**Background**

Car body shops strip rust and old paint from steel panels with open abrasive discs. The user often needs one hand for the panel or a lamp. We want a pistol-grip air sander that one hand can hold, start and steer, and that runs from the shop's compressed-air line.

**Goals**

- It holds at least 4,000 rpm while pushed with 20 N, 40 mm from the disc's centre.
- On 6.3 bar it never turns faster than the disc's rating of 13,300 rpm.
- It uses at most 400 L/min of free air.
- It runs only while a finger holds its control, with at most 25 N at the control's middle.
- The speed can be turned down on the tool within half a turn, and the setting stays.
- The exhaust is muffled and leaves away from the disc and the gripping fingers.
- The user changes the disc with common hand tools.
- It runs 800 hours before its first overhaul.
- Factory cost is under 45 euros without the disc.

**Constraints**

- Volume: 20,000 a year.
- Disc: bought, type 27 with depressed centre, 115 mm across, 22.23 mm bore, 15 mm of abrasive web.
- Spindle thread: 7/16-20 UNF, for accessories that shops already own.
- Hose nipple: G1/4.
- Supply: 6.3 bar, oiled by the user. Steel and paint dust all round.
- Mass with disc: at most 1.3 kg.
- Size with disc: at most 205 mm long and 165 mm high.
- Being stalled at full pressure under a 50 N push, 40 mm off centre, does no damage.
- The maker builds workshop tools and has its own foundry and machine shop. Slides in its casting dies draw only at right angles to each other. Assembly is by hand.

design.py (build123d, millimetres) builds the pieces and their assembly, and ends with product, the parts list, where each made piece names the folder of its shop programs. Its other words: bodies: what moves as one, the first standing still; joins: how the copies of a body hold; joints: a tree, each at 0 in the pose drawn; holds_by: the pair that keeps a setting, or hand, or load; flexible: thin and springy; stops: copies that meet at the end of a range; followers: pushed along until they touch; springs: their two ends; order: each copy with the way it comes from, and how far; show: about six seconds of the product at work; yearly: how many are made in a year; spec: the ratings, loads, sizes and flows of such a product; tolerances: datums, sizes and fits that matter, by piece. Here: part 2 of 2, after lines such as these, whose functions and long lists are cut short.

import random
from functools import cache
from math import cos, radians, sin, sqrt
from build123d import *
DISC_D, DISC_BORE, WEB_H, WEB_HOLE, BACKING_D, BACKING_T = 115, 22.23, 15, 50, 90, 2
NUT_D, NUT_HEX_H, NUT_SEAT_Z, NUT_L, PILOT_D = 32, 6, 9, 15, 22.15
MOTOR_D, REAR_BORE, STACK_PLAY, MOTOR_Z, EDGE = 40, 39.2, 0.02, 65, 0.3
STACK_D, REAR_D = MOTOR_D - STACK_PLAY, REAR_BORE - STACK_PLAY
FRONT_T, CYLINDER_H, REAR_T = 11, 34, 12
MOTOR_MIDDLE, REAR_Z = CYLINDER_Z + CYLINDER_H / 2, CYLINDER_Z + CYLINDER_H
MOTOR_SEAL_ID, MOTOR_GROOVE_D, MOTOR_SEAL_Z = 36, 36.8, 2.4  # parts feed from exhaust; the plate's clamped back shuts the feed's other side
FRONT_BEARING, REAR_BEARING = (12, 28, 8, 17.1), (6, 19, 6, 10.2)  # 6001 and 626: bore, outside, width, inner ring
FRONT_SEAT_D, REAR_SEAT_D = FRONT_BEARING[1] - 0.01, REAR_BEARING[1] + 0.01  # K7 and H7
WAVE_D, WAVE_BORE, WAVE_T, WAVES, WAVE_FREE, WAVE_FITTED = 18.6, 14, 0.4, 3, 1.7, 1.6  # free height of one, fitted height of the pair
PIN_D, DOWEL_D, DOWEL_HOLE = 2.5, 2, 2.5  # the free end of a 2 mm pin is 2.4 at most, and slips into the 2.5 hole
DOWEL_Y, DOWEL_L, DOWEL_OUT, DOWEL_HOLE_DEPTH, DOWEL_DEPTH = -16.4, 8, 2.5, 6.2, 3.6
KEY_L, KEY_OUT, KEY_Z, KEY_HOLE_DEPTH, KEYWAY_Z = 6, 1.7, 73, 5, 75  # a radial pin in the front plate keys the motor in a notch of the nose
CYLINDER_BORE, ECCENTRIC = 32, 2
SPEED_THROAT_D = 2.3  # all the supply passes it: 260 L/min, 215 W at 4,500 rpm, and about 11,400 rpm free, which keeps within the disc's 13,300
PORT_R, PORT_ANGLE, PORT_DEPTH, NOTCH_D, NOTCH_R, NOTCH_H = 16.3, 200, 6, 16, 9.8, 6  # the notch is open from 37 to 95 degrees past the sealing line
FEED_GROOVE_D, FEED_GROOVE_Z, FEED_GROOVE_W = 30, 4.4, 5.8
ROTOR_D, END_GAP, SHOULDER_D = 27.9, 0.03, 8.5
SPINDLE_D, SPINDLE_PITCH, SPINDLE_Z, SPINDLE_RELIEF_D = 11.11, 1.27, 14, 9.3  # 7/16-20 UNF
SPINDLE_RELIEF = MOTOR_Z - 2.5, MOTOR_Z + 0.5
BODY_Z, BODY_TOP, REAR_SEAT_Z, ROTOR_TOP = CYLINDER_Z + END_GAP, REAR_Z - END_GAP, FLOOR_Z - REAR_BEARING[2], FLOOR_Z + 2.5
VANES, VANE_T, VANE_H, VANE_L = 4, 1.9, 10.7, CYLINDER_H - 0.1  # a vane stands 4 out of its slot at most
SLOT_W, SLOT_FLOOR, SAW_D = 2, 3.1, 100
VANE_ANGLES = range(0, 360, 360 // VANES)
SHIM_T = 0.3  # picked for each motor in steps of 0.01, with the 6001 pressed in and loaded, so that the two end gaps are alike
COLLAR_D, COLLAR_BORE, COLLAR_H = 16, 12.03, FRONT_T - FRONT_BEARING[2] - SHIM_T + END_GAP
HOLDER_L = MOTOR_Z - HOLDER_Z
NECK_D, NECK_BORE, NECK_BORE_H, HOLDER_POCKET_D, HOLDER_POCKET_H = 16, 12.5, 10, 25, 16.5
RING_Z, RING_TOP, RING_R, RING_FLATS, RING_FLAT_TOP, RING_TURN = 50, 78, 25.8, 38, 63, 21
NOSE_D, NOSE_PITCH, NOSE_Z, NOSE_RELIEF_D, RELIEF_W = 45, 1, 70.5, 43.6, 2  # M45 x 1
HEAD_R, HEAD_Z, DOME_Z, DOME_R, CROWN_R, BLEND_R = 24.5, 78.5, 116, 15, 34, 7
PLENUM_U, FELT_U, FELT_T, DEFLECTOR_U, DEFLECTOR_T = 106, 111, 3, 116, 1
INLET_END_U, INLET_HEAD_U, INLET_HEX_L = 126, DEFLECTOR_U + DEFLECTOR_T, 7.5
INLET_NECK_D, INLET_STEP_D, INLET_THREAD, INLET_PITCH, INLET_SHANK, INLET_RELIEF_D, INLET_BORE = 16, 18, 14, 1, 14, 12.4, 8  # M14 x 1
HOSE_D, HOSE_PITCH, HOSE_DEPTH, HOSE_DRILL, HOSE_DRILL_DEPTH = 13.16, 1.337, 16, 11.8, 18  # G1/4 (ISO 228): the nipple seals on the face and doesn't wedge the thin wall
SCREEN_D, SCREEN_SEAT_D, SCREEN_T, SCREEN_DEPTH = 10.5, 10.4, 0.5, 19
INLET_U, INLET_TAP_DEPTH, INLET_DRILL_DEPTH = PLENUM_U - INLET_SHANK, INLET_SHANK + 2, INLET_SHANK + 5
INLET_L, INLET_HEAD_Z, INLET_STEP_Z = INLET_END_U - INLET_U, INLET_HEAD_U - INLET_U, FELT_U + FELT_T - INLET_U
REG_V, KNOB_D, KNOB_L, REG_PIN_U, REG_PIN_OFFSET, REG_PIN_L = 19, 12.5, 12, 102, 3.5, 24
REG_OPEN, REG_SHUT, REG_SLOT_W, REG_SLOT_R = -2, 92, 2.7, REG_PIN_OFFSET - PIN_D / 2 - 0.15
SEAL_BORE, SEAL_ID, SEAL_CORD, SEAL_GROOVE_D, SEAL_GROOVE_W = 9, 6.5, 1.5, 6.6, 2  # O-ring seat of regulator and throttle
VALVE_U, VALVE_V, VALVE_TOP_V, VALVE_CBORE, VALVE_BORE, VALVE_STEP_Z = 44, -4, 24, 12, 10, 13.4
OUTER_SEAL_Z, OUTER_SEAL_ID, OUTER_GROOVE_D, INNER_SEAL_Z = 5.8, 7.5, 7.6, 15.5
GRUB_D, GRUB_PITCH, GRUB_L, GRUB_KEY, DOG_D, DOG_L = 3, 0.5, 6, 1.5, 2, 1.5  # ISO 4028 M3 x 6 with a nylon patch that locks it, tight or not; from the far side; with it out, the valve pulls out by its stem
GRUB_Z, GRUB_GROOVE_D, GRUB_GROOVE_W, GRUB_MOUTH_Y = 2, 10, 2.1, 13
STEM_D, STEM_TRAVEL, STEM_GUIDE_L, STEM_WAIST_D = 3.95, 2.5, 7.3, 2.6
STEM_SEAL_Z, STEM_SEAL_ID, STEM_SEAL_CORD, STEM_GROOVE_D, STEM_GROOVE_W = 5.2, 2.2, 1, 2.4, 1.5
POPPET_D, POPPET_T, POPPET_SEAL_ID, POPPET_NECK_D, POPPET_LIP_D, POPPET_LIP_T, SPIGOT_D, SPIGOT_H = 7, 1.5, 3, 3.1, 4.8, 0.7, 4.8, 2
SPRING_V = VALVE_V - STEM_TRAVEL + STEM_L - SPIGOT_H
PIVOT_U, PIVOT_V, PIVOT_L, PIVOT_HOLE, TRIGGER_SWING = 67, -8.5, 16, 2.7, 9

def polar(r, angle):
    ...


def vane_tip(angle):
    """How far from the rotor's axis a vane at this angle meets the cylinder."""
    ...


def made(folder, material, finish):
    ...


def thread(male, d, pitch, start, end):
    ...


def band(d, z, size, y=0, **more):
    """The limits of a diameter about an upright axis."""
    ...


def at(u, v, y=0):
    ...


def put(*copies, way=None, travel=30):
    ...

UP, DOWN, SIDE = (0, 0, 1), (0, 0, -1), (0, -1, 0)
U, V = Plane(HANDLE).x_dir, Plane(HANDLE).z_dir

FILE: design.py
FREE_CUTTING, BLACK, DISC = "free-cutting steel 11SMnPb30", "blackened steel", "stripping disc 115 x 22.23, 13300 rpm"
product = {
    "name": "Pistol-grip air sander with stripping disc",
    "yearly": 20000,

    "pieces": {
        "Housing": made("housing", "aluminium A356", "polished aluminium") | {"threads": [
            thread(True, NOSE_D, NOSE_PITCH, (0, 0, NOSE_Z), (0, 0, HEAD_Z - RELIEF_W)),
            thread(False, INLET_THREAD, INLET_PITCH, at(PLENUM_U, 0), at(PLENUM_U - INLET_TAP_DEPTH, 0)),
            thread(False, GRUB_D, GRUB_PITCH, at(VALVE_U, VALVE_V + GRUB_Z, GRUB_MOUTH_Y), at(VALVE_U, VALVE_V + GRUB_Z, VALVE_CBORE / 2))]},
        "Lock ring": made("lock_ring", FREE_CUTTING, BLACK) | {"threads": [thread(False, NOSE_D, NOSE_PITCH, (0, 0, RING_TOP), (0, 0, NOSE_Z + 1))]},
        "Front plate": made("front_plate", "steel C45", "steel"),
        "Rear plate": made("rear_plate", "steel C45", "steel"),
        "Cylinder": made("cylinder", "alloy steel 42CrMo4", "steel"),
        "Rotor": made("rotor", "alloy steel 42CrMo4", "steel") | {"threads": [thread(True, SPINDLE_D, SPINDLE_PITCH, (0, 0, SPINDLE_Z), (0, 0, SPINDLE_RELIEF[0]))]},
        "Vane": made("vane", "phenolic laminate", "brown plastic"),
        "Rotor collar": made("collar", "steel C45", "steel"),
        "Disc holder": made("holder", FREE_CUTTING, BLACK) | {"threads": [thread(False, SPINDLE_D, SPINDLE_PITCH, (0, 0, HOLDER_POCKET_H), (0, 0, HOLDER_L - NECK_BORE_H))]},
        "Disc nut": made("disc_nut", FREE_CUTTING, BLACK) | {"threads": [thread(False, SPINDLE_D, SPINDLE_PITCH, (0, 0, 0), (0, 0, NUT_L))]},
        "Valve bushing": made("valve_bushing", "brass C360", "brass"),
        "Valve stem": made("valve_stem", "stainless steel 303", "stainless steel"),
        "Valve spring": made("valve_spring", "stainless steel 304", "stainless steel"),
        "Trigger": made("trigger", "PA6-GF30", "black plastic"),
        "Regulator": made("regulator", FREE_CUTTING, BLACK),
        "Inlet bushing": made("inlet", FREE_CUTTING, BLACK) | {"threads": [
            thread(True, INLET_THREAD, INLET_PITCH, (0, 0, 0), (0, 0, INLET_SHANK - RELIEF_W)), thread(False, HOSE_D, HOSE_PITCH, (0, 0, INLET_L), (0, 0, INLET_L - HOSE_DEPTH))]},
        "Silencer": made("silencer", "felt", "grey felt"),
        "Exhaust deflector": made("deflector", "steel DC01", BLACK),
        "Disc web": {"bought": DISC, "material": "nylon abrasive web", "finish": "#2c2e31 plastic", "grams": 45},
        "Disc backing": {"bought": DISC, "material": "glass fibre and resin", "finish": "#6a1f82 plastic", "grams": 22},
        **{f"{end} bearing {ring} ring": {"bought": f"BEARING {size} 2RS", "material": "bearing steel 100Cr6", "finish": "steel", "grams": grams}
           for end, size, ring, grams in (("Front", 6001, "inner", 7), ("Front", 6001, "outer", 14), ("Rear", 626, "inner", 2.5), ("Rear", 626, "outer", 5.5))},
        "Rotor shim": {"bought": f"precision shim ring {FRONT_BEARING[0]} x {COLLAR_D} x {SHIM_T}", "material": "spring steel", "finish": "steel"},
        "Retaining ring": {"bought": "DIN6799 5"},
        "Wave washer": {"bought": f"bearing preload wave washer {WAVE_BORE} x {WAVE_D} x {WAVE_T}, 100 N", "material": "spring steel", "finish": BLACK, "flexible": True},
        "Valve screw": {"bought": f"dog point set screw ISO 4028 M{GRUB_D} x {GRUB_L} with nylon locking patch DIN 267-28", "material": "bolt steel 23MnB4", "finish": BLACK,
                        "threads": [thread(True, GRUB_D, GRUB_PITCH, (0, 0, DOG_L), (0, 0, GRUB_L))]},
        **{name: {"bought": f"spring pin ISO 8752 {d} x {length}", "material": "spring steel", "finish": BLACK} for name, d, length in (
            ("Rear locating pin", DOWEL_D, DOWEL_L), ("Front locating pin", DOWEL_D, DOWEL_L), ("Key pin", DOWEL_D, KEY_L),
            ("Trigger pin", PIN_D, PIVOT_L), ("Regulator pin", PIN_D, REG_PIN_L))},
        **{f"{name} O-ring": {"bought": f"ORING {bore}x{cord}", "material": "rubber NBR"} for name, bore, cord in (
            ("Outer bushing", OUTER_SEAL_ID, SEAL_CORD), ("Inner bushing", SEAL_ID, SEAL_CORD), ("Regulator", SEAL_ID, SEAL_CORD),
            ("Throttle", POPPET_SEAL_ID, SEAL_CORD), ("Stem", STEM_SEAL_ID, STEM_SEAL_CORD), ("Motor", MOTOR_SEAL_ID, SEAL_CORD))},
        "Inlet screen": {"bought": f"wire mesh strainer disc {SCREEN_D} mm", "material": "stainless steel 304", "finish": "stainless steel"},
    },
    "bodies": {
        "frame": ["Housing-1"],
        "rotor": ["Rotor-1", "Rotor collar-1", "Rotor shim-1", "Front bearing inner ring-1", "Rear bearing inner ring-1", "Retaining ring-1",
                  "Disc holder-1", "Disc backing-1", "Disc web-1", "Disc nut-1"],
        **{f"vane {k}": [f"Vane-{k}"] for k in range(1, VANES + 1)},
        "trigger": ["Trigger-1"],
        "stem": ["Valve stem-1", "Throttle O-ring-1", "Stem O-ring-1"],
        "regulator": ["Regulator-1", "Regulator O-ring-1"],
    },
    "joins": [  # the sealant on the inlet's thread and the locker on the lock ring's are not listed
        ["Front bearing outer ring-1", "Front plate-1", "press"], ["Key pin-1", "Front plate-1", "press"],
        ["Front bearing inner ring-1", "Rotor-1", "press"], ["Rear bearing inner ring-1", "Rotor-1", "press"], ["Retaining ring-1", "Rotor-1", "snap"],
        ["Rear locating pin-1", "Cylinder-1", "press"], ["Front locating pin-1", "Cylinder-1", "press"],
        ["Trigger pin-1", "Housing-1", "press"], ["Regulator pin-1", "Housing-1", "press"],
        ["Inlet screen-1", "Inlet bushing-1", "press"],
    ],
    "joints": [
        {"name": "spindle", "type": "hinge", "on": "frame", "moves": "rotor", "at": [0, 0, MOTOR_MIDDLE], "axis": DOWN},
        *[{"name": f"vane {k}", "type": "slide", "on": "rotor", "moves": f"vane {k}", "at": [*polar(ROTOR_D / 2, a), MOTOR_MIDDLE], "axis": [*polar(1, a), 0],
           "range": [SLOT_FLOOR + VANE_H - vane_tip(a), vane_tip(90) - vane_tip(a)], "holds_by": "load"} for k, a in enumerate(VANE_ANGLES, 1)],
        {"name": "trigger", "type": "hinge", "on": "frame", "moves": "trigger", "at": at(PIVOT_U, PIVOT_V), "axis": [0, 1, 0], "range": [0, TRIGGER_SWING], "holds_by": "hand"},
        {"name": "throttle", "type": "slide", "on": "frame", "moves": "stem", "at": at(VALVE_U, VALVE_V), "axis": list(V), "range": [0, STEM_TRAVEL]},
        {"name": "regulator", "type": "hinge", "on": "frame", "moves": "regulator", "at": at(REG_PIN_U, REG_V), "axis": list(-U), "range": [REG_OPEN, REG_SHUT],
         "holds_by": ["Regulator O-ring-1", "Housing-1"]},
    ],
    "stops": [
        {"joint": "trigger", "at": 0, "between": ["Trigger-1", "Housing-1"]},
        {"joint": "trigger", "at": TRIGGER_SWING, "between": ["Trigger-1", "Valve bushing-1"]},
        {"joint": "throttle", "at": 0, "between": ["Throttle O-ring-1", "Valve bushing-1"]},
        *[{"joint": "regulator", "at": end, "between": ["Regulator-1", "Regulator pin-1"]} for end in (REG_OPEN, REG_SHUT)],
    ],
    "followers": [
        {"joint": "throttle", "between": ["Valve stem-1", "Trigger-1"], "toward": -1},
        # No spring or weight pushes the vanes out, but air at the start and then centrifugal force
        *[{"joint": f"vane {k}", "between": [f"Vane-{k}", "Cylinder-1"], "toward": 1} for k in range(1, VANES + 1)],
    ],
    "springs": [{"copy": "Valve spring-1", "from": ["stem", at(VALVE_U, SPRING_V)], "to": ["frame", at(VALVE_U, VALVE_TOP_V)]}],
    "order": [
        {"group": "front end", "steps": [put("Front plate-1"), put("Front bearing outer ring-1", "Front bearing inner ring-1", way=DOWN), put("Key pin-1", way=(-1, 0, 0))]},
        {"group": "rear end", "steps": [put("Rear plate-1"), put("Motor O-ring-1", way=DOWN), put("Wave washer-1", way=UP), put("Wave washer-2", way=UP),
                                        put("Rear bearing outer ring-1", "Rear bearing inner ring-1", way=UP)]},
        {"group": "cylinder", "steps": [put("Cylinder-1"), put("Front locating pin-1", way=DOWN), put("Rear locating pin-1", way=UP)]},
        {"group": "motor", "steps": [
            put("Rotor-1"), put("Rotor collar-1", way=DOWN, travel=70), put("Rotor shim-1", way=DOWN, travel=70), put("@front end", way=DOWN, travel=70),
            *[put(f"Vane-{k}", way=(*polar(1, a), 0)) for k, a in enumerate(VANE_ANGLES, 1)],
            put("@cylinder", way=UP, travel=60), put("@rear end", way=UP), put("Retaining ring-1", way=(-1, 0, 0))]},
        {"group": "stem", "steps": [put("Valve stem-1"), put("Throttle O-ring-1", way=-V), put("Stem O-ring-1", way=-V)]},
        {"group": "valve", "steps": [put("Valve bushing-1"), put("Outer bushing O-ring-1", way=V), put("Inner bushing O-ring-1", way=V),
                                     put("@stem", way=V), put("Valve spring-1", way=V)]},
        {"group": "spool", "steps": [put("Regulator-1"), put("Regulator O-ring-1", way=-U)]},
        {"group": "inlet", "steps": [put("Inlet bushing-1"), put("Inlet screen-1", way=U)]},
        put("Housing-1"), put("@motor", way=DOWN, travel=70), put("Lock ring-1", way=DOWN, travel=70),
        put("@valve", way=-V, travel=45), put("Valve screw-1", way=(0, 1, 0)), put("Trigger-1", way=-V), put("Trigger pin-1", way=SIDE),
        put("Silencer-1", way=U), put("Exhaust deflector-1", way=U), put("@inlet", way=U),
        put("@spool", way=U, travel=60), put("Regulator pin-1", way=SIDE),
        put("Disc holder-1", way=DOWN, travel=60), put("Disc backing-1", "Disc web-1", way=DOWN), put("Disc nut-1", way=DOWN),
    ],
    "show": [
        {"move": {"regulator": 60}, "seconds": 0.7}, {"move": {"regulator": 0}, "seconds": 0.7},
        {"move": {"trigger": TRIGGER_SWING}, "seconds": 0.6}, {"move": {"spindle": 1440}, "seconds": 3.5, "steady": True}, {"move": {"trigger": 0}, "seconds": 0.5},
    ],
    "tolerances": {  # the housing's bore centres plates and cylinder; these limits keep the rotor clear of them
        "Front plate": {"features": [band(STACK_D, FRONT_T / 2, "js7"), band(FRONT_SEAT_D, FRONT_BEARING[2] / 2, "H7", position=0.02)]},
        "Rear plate": {"features": [*[band(REAR_D, z, "js7") for z in (2 * EDGE, FEED_GROOVE_Z - EDGE, REAR_T - 2 * EDGE)],
                                    band(REAR_SEAT_D, REAR_T - REAR_BEARING[2] / 2, "JS7", position=0.02)]},
        "Cylinder": {"features": [band(STACK_D, CYLINDER_H / 2, "js6"), band(CYLINDER_BORE, CYLINDER_H / 2, "H6", ECCENTRIC, position=0.02, ra=0.4)]},
        "Rotor": {"features": [band(ROTOR_D, MOTOR_MIDDLE, "h6", position=0.01), {"at": [*polar(ROTOR_D / 3, 45), BODY_TOP], "place": 0.01}]},
    },
    "spec": {
        "size": [182, 115, 147], "grams": 1150,
        "mates": [["Inlet bushing-1", "G1/4"], ["Rotor-1", "7/16-20"]],
        "work": [{"drive": "trigger", "by": "finger", "out": "throttle", "travel": STEM_TRAVEL, "newtons": 17}],
        "loads": [{"in": "Housing-1", "bar": 6.3}, {"joint": "spindle", "newton_metres": 1.3}, {"on": "Disc backing-1", "newtons": 50, "way": UP, "at": [-40, 0, WEB_H]}],
        "flows": [
            *[{"of": "air", "bar": 6.3, "in": at(INLET_END_U - 3, 0), "out": [*polar(17.5, 90), REAR_Z + FEED_GROOVE_Z + FEED_GROOVE_W / 2], "bore": 3.5,
               "open": {"trigger": TRIGGER_SWING}, "shut": shut} for shut in ({"trigger": 0}, {"trigger": TRIGGER_SWING, "regulator": REG_SHUT})],
            {"of": "air", "bar": 6.3, "in": at(INLET_END_U - 3, 0), "out": [*polar(PORT_R, PORT_ANGLE), REAR_Z - NOTCH_H / 2], "bore": SPEED_THROAT_D,
             "open": {"trigger": TRIGGER_SWING}, "shut": {"trigger": 0}},
            {"of": "air", "bar": 0.5, "in": [*polar(15.7, 45), MOTOR_MIDDLE], "out": at((PLENUM_U + FELT_U) / 2, -10.5), "bore": 3.5}],
    },
}
